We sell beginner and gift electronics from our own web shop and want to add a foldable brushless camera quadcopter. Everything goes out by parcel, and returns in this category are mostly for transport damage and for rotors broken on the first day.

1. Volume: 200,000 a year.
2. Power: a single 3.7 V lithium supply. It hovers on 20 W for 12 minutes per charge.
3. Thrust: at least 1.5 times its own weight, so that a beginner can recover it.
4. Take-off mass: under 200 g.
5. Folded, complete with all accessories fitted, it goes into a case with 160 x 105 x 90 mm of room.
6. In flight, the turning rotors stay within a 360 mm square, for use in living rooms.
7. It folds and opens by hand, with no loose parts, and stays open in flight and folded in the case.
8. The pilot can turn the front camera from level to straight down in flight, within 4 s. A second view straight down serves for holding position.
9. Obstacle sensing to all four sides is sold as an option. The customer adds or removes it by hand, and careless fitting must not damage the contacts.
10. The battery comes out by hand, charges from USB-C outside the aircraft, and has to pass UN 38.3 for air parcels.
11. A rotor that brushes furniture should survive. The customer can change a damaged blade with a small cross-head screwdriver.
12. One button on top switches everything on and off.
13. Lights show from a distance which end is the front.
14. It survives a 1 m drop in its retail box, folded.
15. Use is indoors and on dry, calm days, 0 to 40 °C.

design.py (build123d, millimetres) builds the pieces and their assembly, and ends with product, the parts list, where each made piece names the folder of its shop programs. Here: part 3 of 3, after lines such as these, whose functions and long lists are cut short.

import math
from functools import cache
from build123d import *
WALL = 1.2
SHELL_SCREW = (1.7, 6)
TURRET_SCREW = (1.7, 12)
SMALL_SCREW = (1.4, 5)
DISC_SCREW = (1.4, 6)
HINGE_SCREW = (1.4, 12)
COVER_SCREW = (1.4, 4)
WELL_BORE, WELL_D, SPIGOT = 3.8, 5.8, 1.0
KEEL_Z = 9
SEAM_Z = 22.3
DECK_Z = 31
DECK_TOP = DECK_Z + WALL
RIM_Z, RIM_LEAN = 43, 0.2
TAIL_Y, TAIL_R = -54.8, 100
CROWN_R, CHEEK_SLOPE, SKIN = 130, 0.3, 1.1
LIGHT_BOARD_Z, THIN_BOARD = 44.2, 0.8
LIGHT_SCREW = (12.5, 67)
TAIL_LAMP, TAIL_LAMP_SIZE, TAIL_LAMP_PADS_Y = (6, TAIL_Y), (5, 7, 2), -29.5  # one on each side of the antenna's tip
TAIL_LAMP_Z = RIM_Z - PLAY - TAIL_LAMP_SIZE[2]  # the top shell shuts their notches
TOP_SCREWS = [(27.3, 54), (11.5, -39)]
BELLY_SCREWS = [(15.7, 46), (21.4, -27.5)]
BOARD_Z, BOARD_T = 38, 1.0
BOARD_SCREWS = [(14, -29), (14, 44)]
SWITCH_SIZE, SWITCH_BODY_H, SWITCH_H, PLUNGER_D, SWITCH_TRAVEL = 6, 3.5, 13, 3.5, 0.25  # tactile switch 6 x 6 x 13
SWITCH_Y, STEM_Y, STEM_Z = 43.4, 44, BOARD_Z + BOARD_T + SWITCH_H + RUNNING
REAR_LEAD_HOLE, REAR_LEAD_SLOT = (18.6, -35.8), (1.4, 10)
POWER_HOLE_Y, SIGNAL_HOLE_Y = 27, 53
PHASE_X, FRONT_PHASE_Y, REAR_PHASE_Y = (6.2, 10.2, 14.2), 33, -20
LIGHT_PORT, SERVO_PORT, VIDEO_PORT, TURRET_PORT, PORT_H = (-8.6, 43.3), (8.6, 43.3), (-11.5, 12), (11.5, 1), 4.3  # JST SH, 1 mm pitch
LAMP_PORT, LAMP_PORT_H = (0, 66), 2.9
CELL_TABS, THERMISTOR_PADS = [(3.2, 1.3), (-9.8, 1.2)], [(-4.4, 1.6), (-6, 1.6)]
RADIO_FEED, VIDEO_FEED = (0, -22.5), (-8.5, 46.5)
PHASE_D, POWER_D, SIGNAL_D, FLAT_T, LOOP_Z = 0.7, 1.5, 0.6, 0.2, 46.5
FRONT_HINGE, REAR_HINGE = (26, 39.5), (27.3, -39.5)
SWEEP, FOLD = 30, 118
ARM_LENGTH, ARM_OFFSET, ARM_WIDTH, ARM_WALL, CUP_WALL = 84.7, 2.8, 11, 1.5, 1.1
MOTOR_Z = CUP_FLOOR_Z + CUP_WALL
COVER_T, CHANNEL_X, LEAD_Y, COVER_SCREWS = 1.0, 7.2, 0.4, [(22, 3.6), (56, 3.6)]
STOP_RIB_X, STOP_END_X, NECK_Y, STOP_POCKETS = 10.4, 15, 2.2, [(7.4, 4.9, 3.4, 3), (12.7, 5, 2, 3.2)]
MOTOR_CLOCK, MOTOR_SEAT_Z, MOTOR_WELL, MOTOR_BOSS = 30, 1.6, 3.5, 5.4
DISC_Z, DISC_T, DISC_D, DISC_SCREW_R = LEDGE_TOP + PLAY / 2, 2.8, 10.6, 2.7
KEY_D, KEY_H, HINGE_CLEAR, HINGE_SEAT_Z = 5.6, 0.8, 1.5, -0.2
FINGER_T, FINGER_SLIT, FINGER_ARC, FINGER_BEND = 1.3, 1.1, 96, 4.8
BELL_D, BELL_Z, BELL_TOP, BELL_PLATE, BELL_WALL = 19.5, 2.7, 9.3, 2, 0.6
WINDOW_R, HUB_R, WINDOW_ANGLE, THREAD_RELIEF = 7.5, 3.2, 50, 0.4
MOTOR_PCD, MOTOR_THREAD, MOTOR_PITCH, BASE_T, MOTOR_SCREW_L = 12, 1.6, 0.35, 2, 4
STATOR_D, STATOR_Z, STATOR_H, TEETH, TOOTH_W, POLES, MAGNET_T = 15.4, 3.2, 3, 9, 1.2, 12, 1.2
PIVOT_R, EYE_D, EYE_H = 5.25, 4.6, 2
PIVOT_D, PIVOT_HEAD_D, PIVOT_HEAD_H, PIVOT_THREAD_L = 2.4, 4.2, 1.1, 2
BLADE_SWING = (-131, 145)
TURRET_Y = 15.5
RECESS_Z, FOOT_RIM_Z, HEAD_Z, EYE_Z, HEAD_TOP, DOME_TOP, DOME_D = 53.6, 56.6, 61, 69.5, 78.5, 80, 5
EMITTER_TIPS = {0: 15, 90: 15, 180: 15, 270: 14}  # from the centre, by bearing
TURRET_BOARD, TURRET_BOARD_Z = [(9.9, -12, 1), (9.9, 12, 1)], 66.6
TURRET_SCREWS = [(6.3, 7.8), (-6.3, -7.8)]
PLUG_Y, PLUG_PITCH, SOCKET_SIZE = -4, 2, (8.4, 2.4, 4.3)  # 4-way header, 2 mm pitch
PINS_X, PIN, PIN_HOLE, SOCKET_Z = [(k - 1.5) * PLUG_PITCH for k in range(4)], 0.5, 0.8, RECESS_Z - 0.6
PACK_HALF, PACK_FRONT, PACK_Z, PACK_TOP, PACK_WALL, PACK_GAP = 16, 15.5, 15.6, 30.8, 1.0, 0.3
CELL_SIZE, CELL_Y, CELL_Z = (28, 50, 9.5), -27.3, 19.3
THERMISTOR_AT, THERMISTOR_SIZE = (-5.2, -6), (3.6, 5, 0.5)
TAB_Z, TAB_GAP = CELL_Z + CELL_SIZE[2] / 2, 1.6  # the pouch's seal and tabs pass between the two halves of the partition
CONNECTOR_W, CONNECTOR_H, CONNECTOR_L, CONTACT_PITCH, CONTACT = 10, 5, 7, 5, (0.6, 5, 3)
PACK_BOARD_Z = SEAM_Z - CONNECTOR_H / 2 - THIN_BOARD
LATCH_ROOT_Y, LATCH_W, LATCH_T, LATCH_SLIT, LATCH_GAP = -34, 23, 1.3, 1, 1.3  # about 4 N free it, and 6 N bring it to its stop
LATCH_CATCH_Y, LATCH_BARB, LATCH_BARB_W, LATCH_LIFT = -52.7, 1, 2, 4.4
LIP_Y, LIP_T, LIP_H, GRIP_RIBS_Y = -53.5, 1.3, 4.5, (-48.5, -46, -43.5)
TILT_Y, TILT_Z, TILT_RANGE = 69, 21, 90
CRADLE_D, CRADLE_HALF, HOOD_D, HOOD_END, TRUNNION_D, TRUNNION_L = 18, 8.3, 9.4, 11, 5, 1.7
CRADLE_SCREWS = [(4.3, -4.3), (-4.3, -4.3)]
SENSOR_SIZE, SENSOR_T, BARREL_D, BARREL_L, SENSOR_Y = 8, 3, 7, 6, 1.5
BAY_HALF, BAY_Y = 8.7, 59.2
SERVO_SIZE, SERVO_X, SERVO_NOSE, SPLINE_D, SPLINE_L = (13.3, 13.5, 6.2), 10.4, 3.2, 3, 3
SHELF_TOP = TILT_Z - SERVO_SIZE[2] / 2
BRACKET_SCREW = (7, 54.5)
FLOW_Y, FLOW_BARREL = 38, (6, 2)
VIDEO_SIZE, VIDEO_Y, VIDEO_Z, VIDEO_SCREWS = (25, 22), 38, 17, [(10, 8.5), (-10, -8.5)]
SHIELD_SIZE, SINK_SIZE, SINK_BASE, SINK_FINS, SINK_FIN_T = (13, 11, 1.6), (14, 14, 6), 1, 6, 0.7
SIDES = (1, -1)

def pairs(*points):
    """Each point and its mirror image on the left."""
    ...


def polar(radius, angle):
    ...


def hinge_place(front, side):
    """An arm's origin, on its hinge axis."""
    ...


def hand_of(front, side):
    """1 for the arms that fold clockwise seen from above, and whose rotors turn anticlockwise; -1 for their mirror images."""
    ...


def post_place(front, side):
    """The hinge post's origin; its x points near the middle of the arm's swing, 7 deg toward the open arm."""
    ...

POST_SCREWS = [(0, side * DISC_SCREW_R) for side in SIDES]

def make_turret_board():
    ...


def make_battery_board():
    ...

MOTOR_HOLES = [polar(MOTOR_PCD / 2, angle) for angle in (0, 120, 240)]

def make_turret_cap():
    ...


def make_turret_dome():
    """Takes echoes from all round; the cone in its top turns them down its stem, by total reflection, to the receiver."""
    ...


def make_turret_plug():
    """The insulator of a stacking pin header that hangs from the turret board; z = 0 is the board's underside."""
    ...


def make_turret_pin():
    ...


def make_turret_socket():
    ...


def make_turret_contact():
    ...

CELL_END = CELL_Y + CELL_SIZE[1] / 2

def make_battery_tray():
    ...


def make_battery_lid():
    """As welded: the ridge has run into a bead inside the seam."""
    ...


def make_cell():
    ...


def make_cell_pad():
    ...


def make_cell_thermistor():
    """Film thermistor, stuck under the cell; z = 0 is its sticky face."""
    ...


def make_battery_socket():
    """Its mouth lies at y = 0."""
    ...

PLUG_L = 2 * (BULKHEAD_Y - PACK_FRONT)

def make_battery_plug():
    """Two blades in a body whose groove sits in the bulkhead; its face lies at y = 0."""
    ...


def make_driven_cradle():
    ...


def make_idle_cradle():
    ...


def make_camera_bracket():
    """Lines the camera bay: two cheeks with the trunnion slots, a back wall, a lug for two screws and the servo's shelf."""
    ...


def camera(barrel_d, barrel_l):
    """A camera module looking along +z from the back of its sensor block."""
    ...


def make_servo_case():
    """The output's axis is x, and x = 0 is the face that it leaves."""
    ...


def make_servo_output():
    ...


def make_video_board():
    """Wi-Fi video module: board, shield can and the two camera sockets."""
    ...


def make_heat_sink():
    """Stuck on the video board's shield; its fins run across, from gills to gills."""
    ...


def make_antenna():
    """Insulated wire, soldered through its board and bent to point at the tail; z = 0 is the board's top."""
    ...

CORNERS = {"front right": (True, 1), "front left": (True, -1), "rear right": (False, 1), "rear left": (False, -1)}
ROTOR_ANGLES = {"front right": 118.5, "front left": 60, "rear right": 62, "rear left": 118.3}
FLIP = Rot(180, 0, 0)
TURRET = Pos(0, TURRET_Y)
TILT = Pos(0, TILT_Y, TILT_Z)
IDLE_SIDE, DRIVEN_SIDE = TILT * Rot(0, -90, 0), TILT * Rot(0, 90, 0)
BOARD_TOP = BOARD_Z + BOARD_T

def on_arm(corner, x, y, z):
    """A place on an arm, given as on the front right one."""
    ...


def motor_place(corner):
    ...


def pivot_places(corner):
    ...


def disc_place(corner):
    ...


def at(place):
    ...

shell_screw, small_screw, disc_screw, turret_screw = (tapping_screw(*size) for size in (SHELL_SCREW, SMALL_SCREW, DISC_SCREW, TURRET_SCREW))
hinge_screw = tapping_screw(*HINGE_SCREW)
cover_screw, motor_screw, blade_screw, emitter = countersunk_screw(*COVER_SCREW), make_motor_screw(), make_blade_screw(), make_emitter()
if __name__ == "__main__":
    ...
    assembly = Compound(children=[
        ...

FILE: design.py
        TURRET * make_turret_cap(),  # Turret cap-1
        TURRET * make_turret_dome(),  # Turret dome-1
        TURRET * Pos(0, 0, TURRET_BOARD_Z) * make_turret_board(),  # Turret board-1
        *[TURRET * Rot(0, 0, angle) * Pos(tip, 0, EYE_Z) * emitter for angle, tip in EMITTER_TIPS.items()],  # Infrared emitter
        TURRET * Pos(0, PLUG_Y, TURRET_BOARD_Z) * make_turret_plug(),  # Turret plug-1
        *[TURRET * Pos(x, PLUG_Y, TURRET_BOARD_Z) * make_turret_pin() for x in PINS_X],  # Turret pin
        TURRET * Pos(0, PLUG_Y, SOCKET_Z) * make_turret_socket(),  # Turret socket-1
        *[TURRET * Pos(x, PLUG_Y, SOCKET_Z) * make_turret_contact() for x in PINS_X],  # Turret contact
        Location() * make_battery_tray(),  # Battery tray-1
        Location() * make_battery_lid(),  # Battery lid-1
        Pos(0, CELL_Y, CELL_Z) * make_cell(),  # Cell-1
        Pos(0, CELL_Y, CELL_Z + CELL_SIZE[2]) * make_cell_pad(),  # Cell pad-1
        Pos(*THERMISTOR_AT, CELL_Z) * make_cell_thermistor(),  # Cell thermistor-1
        Pos(0, 0, PACK_BOARD_Z) * make_battery_board(),  # Battery board-1
        Pos(0, PACK_FRONT, SEAM_Z) * make_battery_socket(),  # Battery socket-1
        Pos(0, PACK_FRONT, SEAM_Z) * make_battery_plug(),  # Battery plug-1
        Location() * make_camera_bracket(),  # Camera bracket-1
        DRIVEN_SIDE * make_driven_cradle(),  # Driven cradle-1
        IDLE_SIDE * make_idle_cradle(),  # Idle cradle-1
        TILT * Pos(0, SENSOR_Y) * Rot(-90, 0, 0) * camera(BARREL_D, BARREL_L),  # Front camera-1
        TILT * Pos(SERVO_X, 0) * make_servo_case(),  # Servo case-1
        TILT * Pos(SERVO_X, 0) * make_servo_output(),  # Servo output-1
        Pos(0, FLOW_Y, KEEL_Z + WALL + 1 + SENSOR_T) * FLIP * camera(*FLOW_BARREL),  # Downward camera-1
        Pos(0, VIDEO_Y, VIDEO_Z) * make_video_board(),  # Video board-1
        Pos(0, VIDEO_Y, VIDEO_Z + THIN_BOARD + SHIELD_SIZE[2]) * make_heat_sink(),  # Heat sink-1
        Pos(*RADIO_FEED, BOARD_TOP) * make_antenna(),  # Antenna-1
        Pos(*VIDEO_FEED, VIDEO_Z + THIN_BOARD) * make_antenna(),  # Antenna-2
        *[Pos(x, y, RIM_Z - SPIGOT - WALL) * FLIP * shell_screw for x, y in pairs(*TOP_SCREWS)],  # Top screw
        *[Pos(x, y, SEAM_Z - SPIGOT - WALL) * FLIP * shell_screw for x, y in pairs(*BELLY_SCREWS)],  # Belly screw
        *[TURRET * Pos(x, y, HEAD_Z - SKIN) * FLIP * turret_screw for x, y in TURRET_SCREWS],  # Turret screw
        *[Pos(x, y, BOARD_TOP) * small_screw for x, y in pairs(*BOARD_SCREWS)],  # Board screw
        *[Pos(x, y, LIGHT_BOARD_Z) * FLIP * small_screw for x, y in pairs(LIGHT_SCREW)],  # Light screw
        *[Pos(x, VIDEO_Y + y, VIDEO_Z + THIN_BOARD) * small_screw for x, y in VIDEO_SCREWS],  # Video screw
        *[Pos(x, y, SHELF_TOP) * small_screw for x, y in pairs(BRACKET_SCREW)],  # Bracket screw
        *[IDLE_SIDE * Pos(x, y, WALL) * small_screw for x, y in CRADLE_SCREWS],  # Cradle screw
        *[post_place(True, side) * Pos(x, y, DISC_Z + DISC_T) * disc_screw for side in SIDES for x, y in POST_SCREWS],  # Disc screw
        *[post_place(False, side) * Pos(x, y, HINGE_SEAT_Z) * FLIP * hinge_screw for side in SIDES for x, y in POST_SCREWS],  # Hinge screw
        *[on_arm(c, x, y, 0) * FLIP * cover_screw for c in CORNERS for x, y in COVER_SCREWS],  # Cover screw
        *[motor_place(c) * Pos(x, y, MOTOR_SEAT_Z - MOTOR_Z) * FLIP * motor_screw for c in CORNERS for x, y in MOTOR_HOLES],  # Motor screw
    ])

    def copies(name, first, count=1):
        return [f"{name}-{k}" for k in range(first, first + count)]

    def made(name, material, finish, **more):
        return {name: {"folder": name.lower().replace(" ", "_"), "material": material, "finish": finish, **more}}

    def bought(name, what, material, finish, grams, **more):
        return {name: {"bought": what, "material": material, "finish": finish, "grams": grams, **more}}

    def tapping(size, *names):
        return {name: {"bought": f"TAPPING {size[0]}x{size[1]}"} for name in names}

    def tapped(points, top, bottom):
        return [{"male": False, "d": MOTOR_THREAD, "pitch": MOTOR_PITCH, "from": [x, y, top], "to": [x, y, bottom]} for x, y in points]

    def put(*names, way=(0, 0, 1), travel=40):
        return {"put": list(names), "from": list(way), "travel": travel}

    SILVER, BLACK, BLADE_GREY = "#b3b6bd paint", "#2c2d30 plastic", "#3b3b3d plastic"
    MOTOR = "brushless outrunner motor 1503, 3800 KV, 3.7 V 3 A"
    SERVO = "micro servo 2 g, 3.7 V, 7 mN m"
    SWITCH = "tactile switch 6 x 6 x 13, surface mounted, 12 V 50 mA"
    HEADER, SOCKET = "stacking pin header, 4 ways, 2 mm pitch", "pin socket with lead, 4 ways, 2 mm pitch"
    UP, DOWN = (0, 0, 1), (0, 0, -1)

    pieces = {
        **made("Belly cover", "ABS", SILVER), **made("Main frame", "ABS", SILVER), **made("Top shell", "ABS", SILVER),
        **made("Right light guide", "PC", "#5ab4ff plastic"), **made("Left light guide", "PC", "#5ab4ff plastic"), **made("Nose lens", "PC", "#78e08c plastic"),
        **{name: piece for c in CORNERS for kind in ("arm", "cover") for name, piece in made(f"{c.capitalize()} {kind}", "ABS", SILVER).items()},
        **made("Hinge disc", "acetal (POM)", "white plastic"),
        **made("Anticlockwise blade", "PA6", BLADE_GREY), **made("Clockwise blade", "PA6", BLADE_GREY),
        **made("Blade screw", "cold-heading steel C10C", "blackened steel",
               threads=[{"male": True, "d": MOTOR_THREAD, "pitch": MOTOR_PITCH, "from": [0, 0, 0], "to": [0, 0, -PIVOT_THREAD_L]}]),
        # The head is opaque; the dome's polycarbonate is a black grade that lets infrared through
        **made("Turret foot", "ABS", BLACK), **made("Turret base", "ABS", BLACK), **made("Turret cap", "ABS", "#3a3b3e plastic"), **made("Turret dome", "PC", "#1e1f22 plastic"),
        **made("Battery tray", "ABS", "#9da0a7 plastic"), **made("Battery lid", "ABS", "#9da0a7 plastic", set=True),
        **made("Camera bracket", "ABS", BLACK), **made("Driven cradle", "ABS", BLACK), **made("Idle cradle", "ABS", BLACK),
        **made("Main board", "FR4", "green"), **made("Light board", "FR4", "green"), **made("Turret board", "FR4", "green"), **made("Battery board", "FR4", "green"),
        **made("Barometer ring", "foam", "dark grey foam"), **made("Barometer foam", "foam", "dark grey foam"), **made("Cell pad", "foam", "black foam"),
        **bought("Motor base", MOTOR, "aluminium", "aluminium", 0.45, threads=tapped(MOTOR_HOLES, 0, BASE_T)),
        **bought("Motor stator", MOTOR, "electrical steel", "blackened steel", 1.6), **bought("Motor winding", MOTOR, "copper", "#d99a1c paint", 1.4),
        **bought("Motor bearing", MOTOR, "steel", "steel", 0.2),

        **bought("Motor bell", MOTOR, "steel", "#e6e8f2 paint", 2.3, threads=tapped(pairs((PIVOT_R, 0)), BELL_TOP - THREAD_RELIEF, BELL_TOP - BELL_PLATE)),
        **bought("Motor magnets", MOTOR, "neodymium", "nickel", 1.55), **bought("Motor shaft", MOTOR, "steel", "blackened steel", 0.23),
        **bought("Motor collar", MOTOR, "brass", "brass", 0.03),
        **bought("Servo case", SERVO, "ABS", "#24408c plastic", 1.9), **bought("Servo output", SERVO, "acetal", "white plastic", 0.1),
        **bought("Front camera", "camera module 8 x 8 with lens and flat cable, 3.3 V", "ABS", "black plastic", 0.9),
        **bought("Downward camera", "optical flow camera module 8 x 8 with flat cable, 3.3 V", "ABS", "black plastic", 0.5),
        **bought("Video board", "Wi-Fi video module for two cameras, 3.7 V 1 W", "FR4", "#1d5c38 plastic", 3),
        **bought("Heat sink", "aluminium heat sink 14 x 14 x 6 with thermal tape", "aluminium", "aluminium", 1.3),
        **bought("Cell", "lithium polymer pouch cell 952850, 3.7 V 1300 mAh 15 C", "lithium polymer", "aluminium", 26),
        **bought("Cell thermistor", "NTC film thermistor 100 k with leads", "PET", "#c9a227 plastic", 0.03),
        **bought("Battery socket", "two-pole blade socket, 5 mm pitch, 15 A", "PA6", "black plastic", 0.6),
        **bought("Battery plug", "two-pole blade plug, 5 mm pitch, 15 A", "PA6", "black plastic", 0.7),
        **bought("Infrared emitter", "infrared LED 3 mm, 940 nm, 1.3 V 20 mA, 0.03 W", "epoxy", "#4a4d58 plastic", 0.1),
        **bought("Tail lamp", "red LED 2 x 5 x 7 with leads, 2 V 10 mA, 0.02 W", "epoxy", "#e0281e plastic", 0.1),
        **bought("Turret plug", HEADER, "PA6", "black plastic", 0.08), **bought("Turret pin", HEADER, "brass", "brass", 0.03),
        **bought("Turret socket", SOCKET, "PA6", "black plastic", 0.08), **bought("Turret contact", SOCKET, "brass", "brass", 0.03),
        **bought("Lead sleeve", "heat-shrink sleeve 2.4 x 8", "polyolefin", "black plastic", 0.02),
        **bought("Antenna", "insulated copper wire 0.9, a quarter wave at 2.4 GHz", "copper", "white plastic", 0.06),
        **bought("Power switch", SWITCH, "PA6", "black plastic", 0.22), **bought("Switch plunger", SWITCH, "PA6", "black plastic", 0.12),
        **tapping(SHELL_SCREW, "Top screw", "Belly screw"), **tapping(TURRET_SCREW, "Turret screw"), **tapping(DISC_SCREW, "Disc screw"), **tapping(HINGE_SCREW, "Hinge screw"),
        **tapping(SMALL_SCREW, "Board screw", "Light screw", "Video screw", "Bracket screw", "Cradle screw"),
        **bought("Cover screw", "countersunk self-tapping screw KA1.4x4", "steel", "zinc steel", 0.05,
                 threads=[{"male": True, "d": COVER_SCREW[0], "pitch": -0.45, "from": [0, 0, -0.6], "to": [0, 0, -COVER_SCREW[1]]}]),
        "Motor screw": {"bought": f"ISO7045 M{MOTOR_THREAD}x{MOTOR_SCREW_L}"},
    }

    bodies = {"hull": ["Belly cover-1"],
              "cradle": ["Driven cradle-1", "Idle cradle-1", "Front camera-1", "Servo output-1", *copies("Cradle screw", 1, 2)],
              "battery": ["Battery tray-1", "Battery lid-1", "Cell-1", "Cell pad-1", "Cell thermistor-1", "Battery board-1", "Battery socket-1"],
              "plunger": ["Switch plunger-1"]}
    joints, stops, drives, limbs, followers, arm_steps, blade_steps, stowed = [], [], [], [], [], {}, [], {}
    blades = {"front right": copies("Anticlockwise blade", 1, 2), "rear left": copies("Anticlockwise blade", 3, 2),
              "front left": copies("Clockwise blade", 1, 2), "rear right": copies("Clockwise blade", 3, 2)}

    for k, (c, (front, side)) in enumerate(CORNERS.items()):
        n, hand, name = k + 1, hand_of(front, side), c.capitalize()
        arm_copy, disc, shell = f"{name} arm-1", f"Hinge disc-{n}", "Main frame-1" if front else "Belly cover-1"
        fixed = [f"Motor base-{n}", f"Motor stator-{n}", f"Motor winding-{n}", *copies("Motor bearing", 2 * k + 1, 2)]
        turning = [f"Motor bell-{n}", f"Motor magnets-{n}", f"Motor shaft-{n}", f"Motor collar-{n}"]
        motor_screws, cover_screws, blade_screws = copies("Motor screw", 3 * k + 1, 3), copies("Cover screw", 2 * k + 1, 2), copies("Blade screw", 2 * k + 1, 2)
        bodies[f"{c} arm"] = [arm_copy, f"{name} cover-1", f"Lead sleeve-{n}", *fixed, *motor_screws, *cover_screws]
        bodies[f"{c} rotor"] = [*turning, *blade_screws]
        # Stowed, the pivots stand across the arm and both blades lie back along it.
        askew = (hand * (hinge_place(front, side).orientation.Z - ROTOR_ANGLES[c]) + 180) % 180 - 90
        first = 90 if (hand * (ROTOR_ANGLES[c] - hinge_place(front, side).orientation.Z)) % 360 < 180 else -90
        stowed[c] = {f"{c} rotor": round(askew, 1), f"{c} blade 1": first, f"{c} blade 2": -first}
        joints.append({"name": f"{c} fold", "type": "hinge", "on": "hull", "moves": f"{c} arm", "at": at(hinge_place(front, side)), "axis": [0, 0, -hand],
                       "range": [0, FOLD], "lifted": True, "holds_by": [f"{c} finger 1", arm_copy]})
        joints.append({"name": f"{c} rotor", "type": "hinge", "on": f"{c} arm", "moves": f"{c} rotor", "at": at(motor_place(c)), "axis": [0, 0, hand]})
        stops += [{"joint": f"{c} fold", "at": angle, "between": [arm_copy, shell]} for angle in (0, FOLD)]
        drives.append({"joint": f"{c} rotor", "by": [fixed[1], turning[1]], "rated": 0.005, "peak": 0.007, "speed": 63000, "brake": False})
        for j, (blade, place) in enumerate(zip(blades[c], pivot_places(c))):
            bodies[f"{c} blade {j + 1}"] = [blade]
            joints.append({"name": f"{c} blade {j + 1}", "type": "hinge", "on": f"{c} rotor", "moves": f"{c} blade {j + 1}", "at": at(place), "axis": [0, 0, hand],
                           "range": list(BLADE_SWING), "holds_by": "load"})
        for j, way in enumerate(SIDES):
            box = [(way * (DISC_D / 2 - FINGER_T - FINGER_SLIT + 0.05), -DISC_D / 2), (way * DISC_D, DISC_D / 2)]
            x, y = polar(DISC_D / 2 - FINGER_T / 2, -FINGER_ARC / 2)
            limbs.append({"name": f"{c} finger {j + 1}", "of": disc, "box": [[*map(min, *box), -0.1], [*map(max, *box), DISC_T + 0.1]],
                          "at": at(disc_place(c) * Pos(way * x, y, DISC_T / 2)), "axis": [0, 0, way], "range": [0, FINGER_BEND]})
            followers.append({"joint": f"{c} finger {j + 1}", "between": [f"{c} finger {j + 1}", arm_copy], "toward": -1})
        arm_steps[c] = [{"group": c, "steps": [{"put": [arm_copy]}, put(*fixed, *turning), put(f"Lead sleeve-{n}", way=DOWN),
                                               put(f"{name} cover-1", way=DOWN), put(*motor_screws, way=DOWN), put(*cover_screws, way=DOWN)]},
                        put(f"@{c}"), put(disc)]
        blade_steps += [put(*blades[c]), put(*blade_screws)]

    # The rear arms fold first.
    for joint in joints:
        if joint["name"].endswith("fold"):
            c = joint["name"].removesuffix(" fold")
            rear = c.replace("front", "rear")
            joint["after"] = {**stowed[rear], f"{rear} fold": FOLD, **stowed[c]} if c != rear else stowed[c]

    joints += [
        {"name": "camera tilt", "type": "hinge", "on": "hull", "moves": "cradle", "at": at(TILT), "axis": [-1, 0, 0], "range": [0, TILT_RANGE]},
        {"name": "battery", "type": "slide", "on": "hull", "moves": "battery", "at": [0, 0, SEAM_Z], "axis": [0, -1, 0], "range": [0, 75],
         "comes_out": True, "after": {"latch": LATCH_LIFT}, "holds_by": ["latch", "Belly cover-1"]},
        {"name": "switch", "type": "slide", "on": "hull", "moves": "plunger", "at": [0, SWITCH_Y, BOARD_TOP], "axis": [0, 0, -1], "range": [0, SWITCH_TRAVEL],
         "holds_by": ["Switch plunger-1", "Power switch-1"]},
    ]
    drives.append({"joint": "camera tilt", "by": ["Servo case-1", "Servo output-1"], "rated": 0.005, "peak": 0.007, "speed": 30, "brake": False})
    stops.append({"joint": "battery", "at": 0, "between": ["Battery socket-1", "Battery plug-1"]})
    limbs += [
        {"name": "latch", "of": "Battery tray-1",
         "box": [[-LATCH_W / 2 - 0.5, TAIL_Y - 1, PACK_Z - LIP_H - 0.5], [LATCH_W / 2 + 0.5, LATCH_ROOT_Y - 0.1, PACK_Z + LATCH_T + 0.5]],
         "at": [0, LATCH_ROOT_Y, PACK_Z + LATCH_T / 2], "axis": [-1, 0, 0], "range": [0, LATCH_LIFT]},
    ]

    def point(body, place, way):
        return [body, [round(v, 2) for v in place], [round(v, 2) for v in Vector(way).normalized()]]

    def lead(d, colour, *points):
        return {"d": d, "finish": f"{colour} rubber", "through": [point(*p) if len(p) == 3 else point("hull", *p) for p in points]}

    def phase_lead(c, k):
        """From the winding along the arm, up the hinge post, and to its hole in the main board."""
        (front, side), across = CORNERS[c], (k - 1) * (PHASE_D + 0.05)
        low = COVER_T + 0.8

        def along(x, y, z, dx, dz):
            return f"{c} arm", on_arm(c, x, y, z).position, on_arm(c, dx, 0, dz).position - on_arm(c, 0, 0, 0).position

        hinge, hand = post_place(front, side), hand_of(front, side)
        post, mouth = (hinge * Pos(across, 0)).position, (hinge * Pos(*polar(3.8 + across / 2, hand * 36))).position
        points = [along(ARM_LENGTH - 4.4, LEAD_Y + across, MOTOR_Z + STATOR_Z - 0.75, 0, -1), along(ARM_LENGTH - 4.5, LEAD_Y + across, low + 2.6, 0, -1),
                  *(along(x, LEAD_Y + across, low, -1, 0) for x in (ARM_LENGTH - 7.1, STOP_END_X + 3)), along(CHANNEL_X + 1.5, 0.1, low + 0.55 + across, -1, 0),
                  (mouth + (0, 0, low + 0.65 + across), (hinge * Pos(*polar(-1, hand * 46), 0.12)).position - hinge.position),
                  (post + (0, 0, DISC_Z - KEY_H + 0.3), UP), (post + (0, 0, DISC_Z + DISC_T + 0.2), UP)]
        hole = Vector(side * PHASE_X[k], FRONT_PHASE_Y if front else REAR_PHASE_Y, BOARD_TOP)
        if not front:
            deck = Vector(side * REAR_LEAD_HOLE[0], REAR_LEAD_HOLE[1] - 1.3 * across, DECK_Z)
            points += [((side * (REAR_HINGE[0] - 3.8), REAR_HINGE[1] - 0.2, SEAM_Z + 3.7 + across), (-side, 0, 0.3)), (deck, UP), (deck + (0, 0, BOARD_TOP - DECK_Z + 1), UP)]
        start = points[-1][0]
        crest = (start + hole) / 2
        points += [((crest.X, crest.Y, LOOP_Z - across), (hole.X - start.X, hole.Y - start.Y, 0)), (hole, DOWN)]
        return lead(PHASE_D, ("red", "black", "yellow")[k], *points)

    def port(place, k, ways):
        return (place[0] + k - (ways - 1) / 2, place[1], BOARD_TOP + PORT_H), DOWN

    AHEAD, ASTERN, LEFT, RIGHT = (0, 1, 0), (0, -1, 0), (-1, 0, 0), (1, 0, 0)
    pole, video_top, servo_back = CONTACT_PITCH / 2, VIDEO_Z + THIN_BOARD, TILT_Y + SERVO_NOSE - SERVO_SIZE[1]
    flat_z = video_top + 0.6

    def power_lead(side, colour):
        """Its loop under the deck lets the board be held 35 above its posts while the lead is put in and soldered."""
        loop = [(8, 25.6, 24, 1, 0.5), (14.5, 34, 26, 0, 1), (9.8, 40.5, 27.6, -1, 0), (4.4, 35.5, 27.4, -0.4, -1), (pole, POWER_HOLE_Y + 4.2, 27.4, 0, -1)]
        return lead(POWER_D, colour, ((side * pole, PACK_FRONT + PLUG_L + 2, SEAM_Z), AHEAD), *(((side * x, y, z), (side * dx, dy, 0)) for x, y, z, dx, dy in loop),
                    ((side * pole, POWER_HOLE_Y, DECK_TOP), UP), ((side * pole, POWER_HOLE_Y, BOARD_Z), UP))

    def turret_lead(k, colour):
        """Its loop over the main board lets the top shell lie beside the hull while it is plugged in."""
        (x, y, _), _ = socket = port(TURRET_PORT, k, 4)
        z = LOOP_Z + 2 + 0.7 * k
        return lead(SIGNAL_D, colour, ((PINS_X[k], TURRET_Y + PLUG_Y, SOCKET_Z), DOWN), ((PINS_X[k], TURRET_Y + PLUG_Y - 4, z), ASTERN), ((PINS_X[k], -20, z), ASTERN),
                    (((PINS_X[k] + x) / 2, -26, z), RIGHT), ((x, -20, z), AHEAD), ((x, y - 5, z), AHEAD), socket)

    def light_lead(k, colour):
        """As long, with its loop in the nose. It joins pin 1 to pin 1; the lamps' socket hangs under its board, so its pin 1 lies on the right."""
        z = DECK_TOP + 5 + k
        return lead(SIGNAL_D, colour, ((0.5 - k, LAMP_PORT[1] - 2.6, LIGHT_BOARD_Z - LAMP_PORT_H / 2), ASTERN), ((5, 59.5 - k, z + 3), RIGHT), ((11, 67, z), AHEAD),
                    ((0, 78, z), LEFT), ((-13, 67, z), ASTERN), ((-11 + k, 56, z + 4), (0.1, -1, 0.8)), ((LIGHT_PORT[0] + k - 0.5, 47, LOOP_Z + 1), ASTERN), port(LIGHT_PORT, k, 2))

    # Rails: VBAT 3.7 V 13 A, from the cell through the battery board's protection (it trips at 15 A at the least, 32 A as a rule), the blade connector and two 20 AWG
    #   leads to J1 of the main board. VSW 3.7 V 0.7 A, from VBAT through the latch Q1. VAUX 3.7 V 0.6 A, from VSW through the 1.1 A resettable fuse F1 to J3 to J6.
    #   +3V3 3.3 V 0.1 A, from VSW through U1. USB 5 V 1 A, from the battery's socket to its switching charger.
    # Motors, 3 A each: front right bridge U6 and J7, front left U7 and J8, rear right U8 and J9, rear left U9 and J10; three 28 AWG leads each.
    #   They have no brakes or encoders: the bridges commutate on the back EMF, through the same leads.
    # Tail lamps: VAUX through Q3, two soldered leads each.
    # Tilt servo: pulse from U2, J4, three leads. Lights: Q3, J3, two leads. Turret's lamps and receiver: its own processor, serial line on J6, four leads.
    # Cell: two tabs to BT1 of the battery board, and the two leads of its thermistor to RT1.
    # Cameras: one flat cable each to the video board, which has supply and serial line on J5, four leads. Inertial sensor U3 and barometer U4: I2C on the board.
    # Stop: the button SW1 is read by U2, which ends the bridges' pulses and drops the latch, which unpowers their controllers. The high sides' gate transistors
    #   then block, so no pin sees VBAT and every gate is pulled off.
    # Motor, battery and tail lamp leads are soldered from the board's top, before the shell goes on; all other leads end in keyed plugs.
    cables = [
        *(phase_lead(c, k) for c in CORNERS for k in range(3)),
        *(power_lead(side, colour) for side, colour in zip(SIDES, ("red", "black"))),
        *(lead(FLAT_T, "grey", ("battery", (x, CELL_END, TAB_Z), AHEAD), ("battery", (x, y, PACK_BOARD_Z + THIN_BOARD), DOWN)) for x, y in CELL_TABS),
        *(lead(FLAT_T, "white", ("battery", (THERMISTOR_AT[0] + 0.5 - k, THERMISTOR_AT[1] + THERMISTOR_SIZE[1] / 2, CELL_Z - 0.3), AHEAD),
               ("battery", (THERMISTOR_AT[0] + 0.5 - k, CELL_END + 1, CELL_Z - 1), AHEAD), ("battery", (*pad, PACK_BOARD_Z - FLAT_T / 2), AHEAD)) for k, pad in enumerate(THERMISTOR_PADS)),
        *(lead(SIGNAL_D, colour, ((15 + 0.7 * k, servo_back, TILT_Z + 2.2), ASTERN), ((10, SIGNAL_HOLE_Y - 0.7 * k, TILT_Z + 4), LEFT),
               ((3.5 + 0.7 * k, SIGNAL_HOLE_Y, DECK_Z), UP), ((SERVO_PORT[0] + k - 2, SIGNAL_HOLE_Y - 1, RIM_Z), UP),
               ((SERVO_PORT[0] + k - 1.5, 47.5, LOOP_Z + 1), ASTERN), port(SERVO_PORT, k, 3)) for k, colour in enumerate(("orange", "red", "brown"))),
        *(lead(SIGNAL_D, colour, ((-5.5, 28 + 0.8 * k, video_top), UP), ((-4.7, POWER_HOLE_Y + 0.7 * k - 1, DECK_Z), UP), ((-10, 19 + k, 35.3), (-1, -1, 0)),
               ((-18.6, VIDEO_PORT[1] + 0.7 * k - 1, BOARD_TOP + 1), UP), ((-15.6 + k / 2, VIDEO_PORT[1] + 0.7 * k - 1, LOOP_Z - 0.5 + k / 2), RIGHT), port(VIDEO_PORT, k, 4))
          for k, colour in enumerate(("red", "black", "white", "green"))),
        *(turret_lead(k, colour) for k, colour in enumerate(("red", "black", "white", "green"))),
        *(light_lead(k, colour) for k, colour in enumerate(("red", "black"))),
        *(lead(SIGNAL_D, colour, ((x + across, y + TAIL_LAMP_SIZE[1], TAIL_LAMP_Z + TAIL_LAMP_SIZE[2] / 2), AHEAD), ((x + across, -35, RIM_Z), AHEAD),
               ((x + across, TAIL_LAMP_PADS_Y, BOARD_TOP), DOWN)) for x, y in pairs(TAIL_LAMP) for across, colour in ((-1.27, "red"), (1.27, "black"))),
        lead(FLAT_T, "orange", ("cradle", (0, TILT_Y + SENSOR_Y, TILT_Z), ASTERN), ("cradle", (0, TILT_Y - CRADLE_D / 2 + 0.6, TILT_Z), ASTERN),
             ((0, BAY_Y - 9, DECK_Z - 2), ASTERN), ((0, BAY_Y - 13, TILT_Z + 4.5), DOWN), ((0, BAY_Y - 10, TILT_Z + 1), AHEAD),  # slack for the tilt
             ((0, BAY_Y - 8, TILT_Z - 0.8), DOWN), ((0, VIDEO_Y + 10, flat_z), ASTERN)),
        lead(FLAT_T, "orange", ((0, FLOW_Y - 2, KEEL_Z + WALL + SENSOR_T + 1.1), (0, -1, 0.2)), ((0, VIDEO_Y - 13, VIDEO_Z - 0.6), UP), ((0, VIDEO_Y - 10.3, flat_z), AHEAD)),
    ]

    order = [
        {"put": ["Belly cover-1"]},
        put("Downward camera-1"), put("Video board-1"), put(*copies("Video screw", 1, 2)), put("Heat sink-1"), put("Antenna-2"), put("Battery plug-1"),
        put("Camera bracket-1"), put(*copies("Bracket screw", 1, 2)),
        {"group": "camera", "steps": [{"put": ["Driven cradle-1"]}, put("Front camera-1", way=(-1, 0, 0)), put("Idle cradle-1", way=(-1, 0, 0)),
                                      put(*copies("Cradle screw", 1, 2), way=(-1, 0, 0)), put("Servo case-1", "Servo output-1", way=(1, 0, 0))]},
        put("@camera"),
        *arm_steps["rear right"], *arm_steps["rear left"],
        put("Main frame-1"), put(*copies("Belly screw", 1, 4), way=DOWN), put(*copies("Hinge screw", 1, 4), way=DOWN),
        *arm_steps["front right"], *arm_steps["front left"], put(*copies("Disc screw", 1, 4)),
        {"group": "flight controller", "steps": [{"put": ["Main board-1"]}, put("Power switch-1", "Switch plunger-1"), put("Barometer ring-1"), put("Barometer foam-1"),
                                                 put("Antenna-1")]},
        put("@flight controller"), put(*copies("Board screw", 1, 4)), put("Nose lens-1"), put(*copies("Tail lamp", 1, 2)),
        {"group": "top", "steps": [{"put": ["Top shell-1"]}, put("Right light guide-1", "Left light guide-1", way=DOWN), put("Light board-1", way=DOWN),
                                   put(*copies("Light screw", 1, 2), way=DOWN), put("Turret socket-1", *copies("Turret contact", 1, 4))]},
        put("@top"), put(*copies("Top screw", 1, 4), way=DOWN, travel=50),
        *blade_steps,
        {"group": "turret board", "steps": [{"put": ["Turret board-1"]}, put(*copies("Infrared emitter", 1, 4)), put("Turret plug-1", *copies("Turret pin", 1, 4), way=DOWN)]},
        {"group": "turret", "steps": [{"put": ["Turret foot-1"]}, put("Turret base-1"), put("@turret board"), put("Turret cap-1"),
                                      put(*copies("Turret screw", 1, 2), way=DOWN), put("Turret dome-1")]},
        put("@turret"),
        {"group": "battery board", "steps": [{"put": ["Battery board-1"]}, put("Battery socket-1")]},
        {"group": "cell", "steps": [{"put": ["Cell-1"]}, put("Cell thermistor-1", way=DOWN), put("Cell pad-1")]},
        {"group": "battery", "steps": [{"put": ["Battery tray-1"]}, put("@cell"), put("@battery board"), put("Battery lid-1")]},
        put("@battery", way=(0, -1, 0), travel=80),
    ]

    def rotors(turns):
        return {f"{c} rotor": 360 * turns for c in CORNERS}

    product = {
        "name": "Folding brushless camera quadcopter",
        "yearly": 200000,
        "pieces": pieces,
        "bodies": bodies,
        "joins": [
            ["Downward camera-1", "Belly cover-1", "glue"], ["Heat sink-1", "Video board-1", "glue"], ["Power switch-1", "Main board-1", "solder"],
            ["Barometer ring-1", "Main board-1", "glue"], ["Barometer foam-1", "Barometer ring-1", "glue"], ["Turret dome-1", "Turret cap-1", "glue"],
            ["Turret socket-1", "Top shell-1", "glue"], ["Turret foot-1", "Top shell-1", "snap"],
            *([contact, "Turret socket-1", "press"] for contact in copies("Turret contact", 1, 4)),
            *([leg, "Turret board-1", "solder"] for leg in copies("Infrared emitter", 1, 4) + copies("Turret pin", 1, 4)),
            ["Battery lid-1", "Battery tray-1", "weld"],  # ultrasonic, on the lid's ridge
            ["Battery socket-1", "Battery board-1", "solder"], ["Cell pad-1", "Cell-1", "glue"], ["Cell thermistor-1", "Cell-1", "glue"],
            ["Servo output-1", "Driven cradle-1", "press"],  # a push fit on two flats, which the bracket keeps together
            ["Antenna-1", "Main board-1", "solder"], ["Antenna-2", "Video board-1", "solder"],
            *([lamp, "Main frame-1", "glue"] for lamp in copies("Tail lamp", 1, 2)),
            *([f"Lead sleeve-{n}", f"{c.capitalize()} cover-1", "glue"] for n, c in enumerate(CORNERS, 1)),
            *([f"{c.capitalize()} cover-1", f"{c.capitalize()} arm-1", "glue"] for c in CORNERS),
            # Removable threadlocker
            *([screw, f"Motor bell-{k + 1}", "glue"] for k in range(4) for screw in copies("Blade screw", 2 * k + 1, 2)),
            *([screw, f"Motor base-{k + 1}", "glue"] for k in range(4) for screw in copies("Motor screw", 3 * k + 1, 3)),
        ],
        "joints": joints,
        "stops": stops,
        "limbs": limbs,
        "followers": followers,
        "drives": drives,
        "tools": [{"on": "Front camera-1", "at": [0, TILT_Y + HOOD_END, TILT_Z], "payload_kg": 0}],
        "balances": True,
        "cables": cables,
        "order": order,
        "show": [
            {"light": True, "seconds": 0.3},
            {"move": {**rotors(6), "camera tilt": TILT_RANGE}, "seconds": 2, "steady": True},
            {"move": {**rotors(10), "camera tilt": 0}, "seconds": 1.3, "steady": True},
            {"move": {name: value + 3600 * name.endswith("rotor") for c in CORNERS for name, value in stowed[c].items()}, "seconds": 0.8},
            {"move": {"rear right fold": FOLD, "rear left fold": FOLD}, "seconds": 1},
            {"move": {"front right fold": FOLD, "front left fold": FOLD}, "seconds": 1},
        ],
        "spec": {"size": [263, 277, 80], "grams": 172, "volts": 3.7, "watts": 20, "run_hours": 0.2},
    }
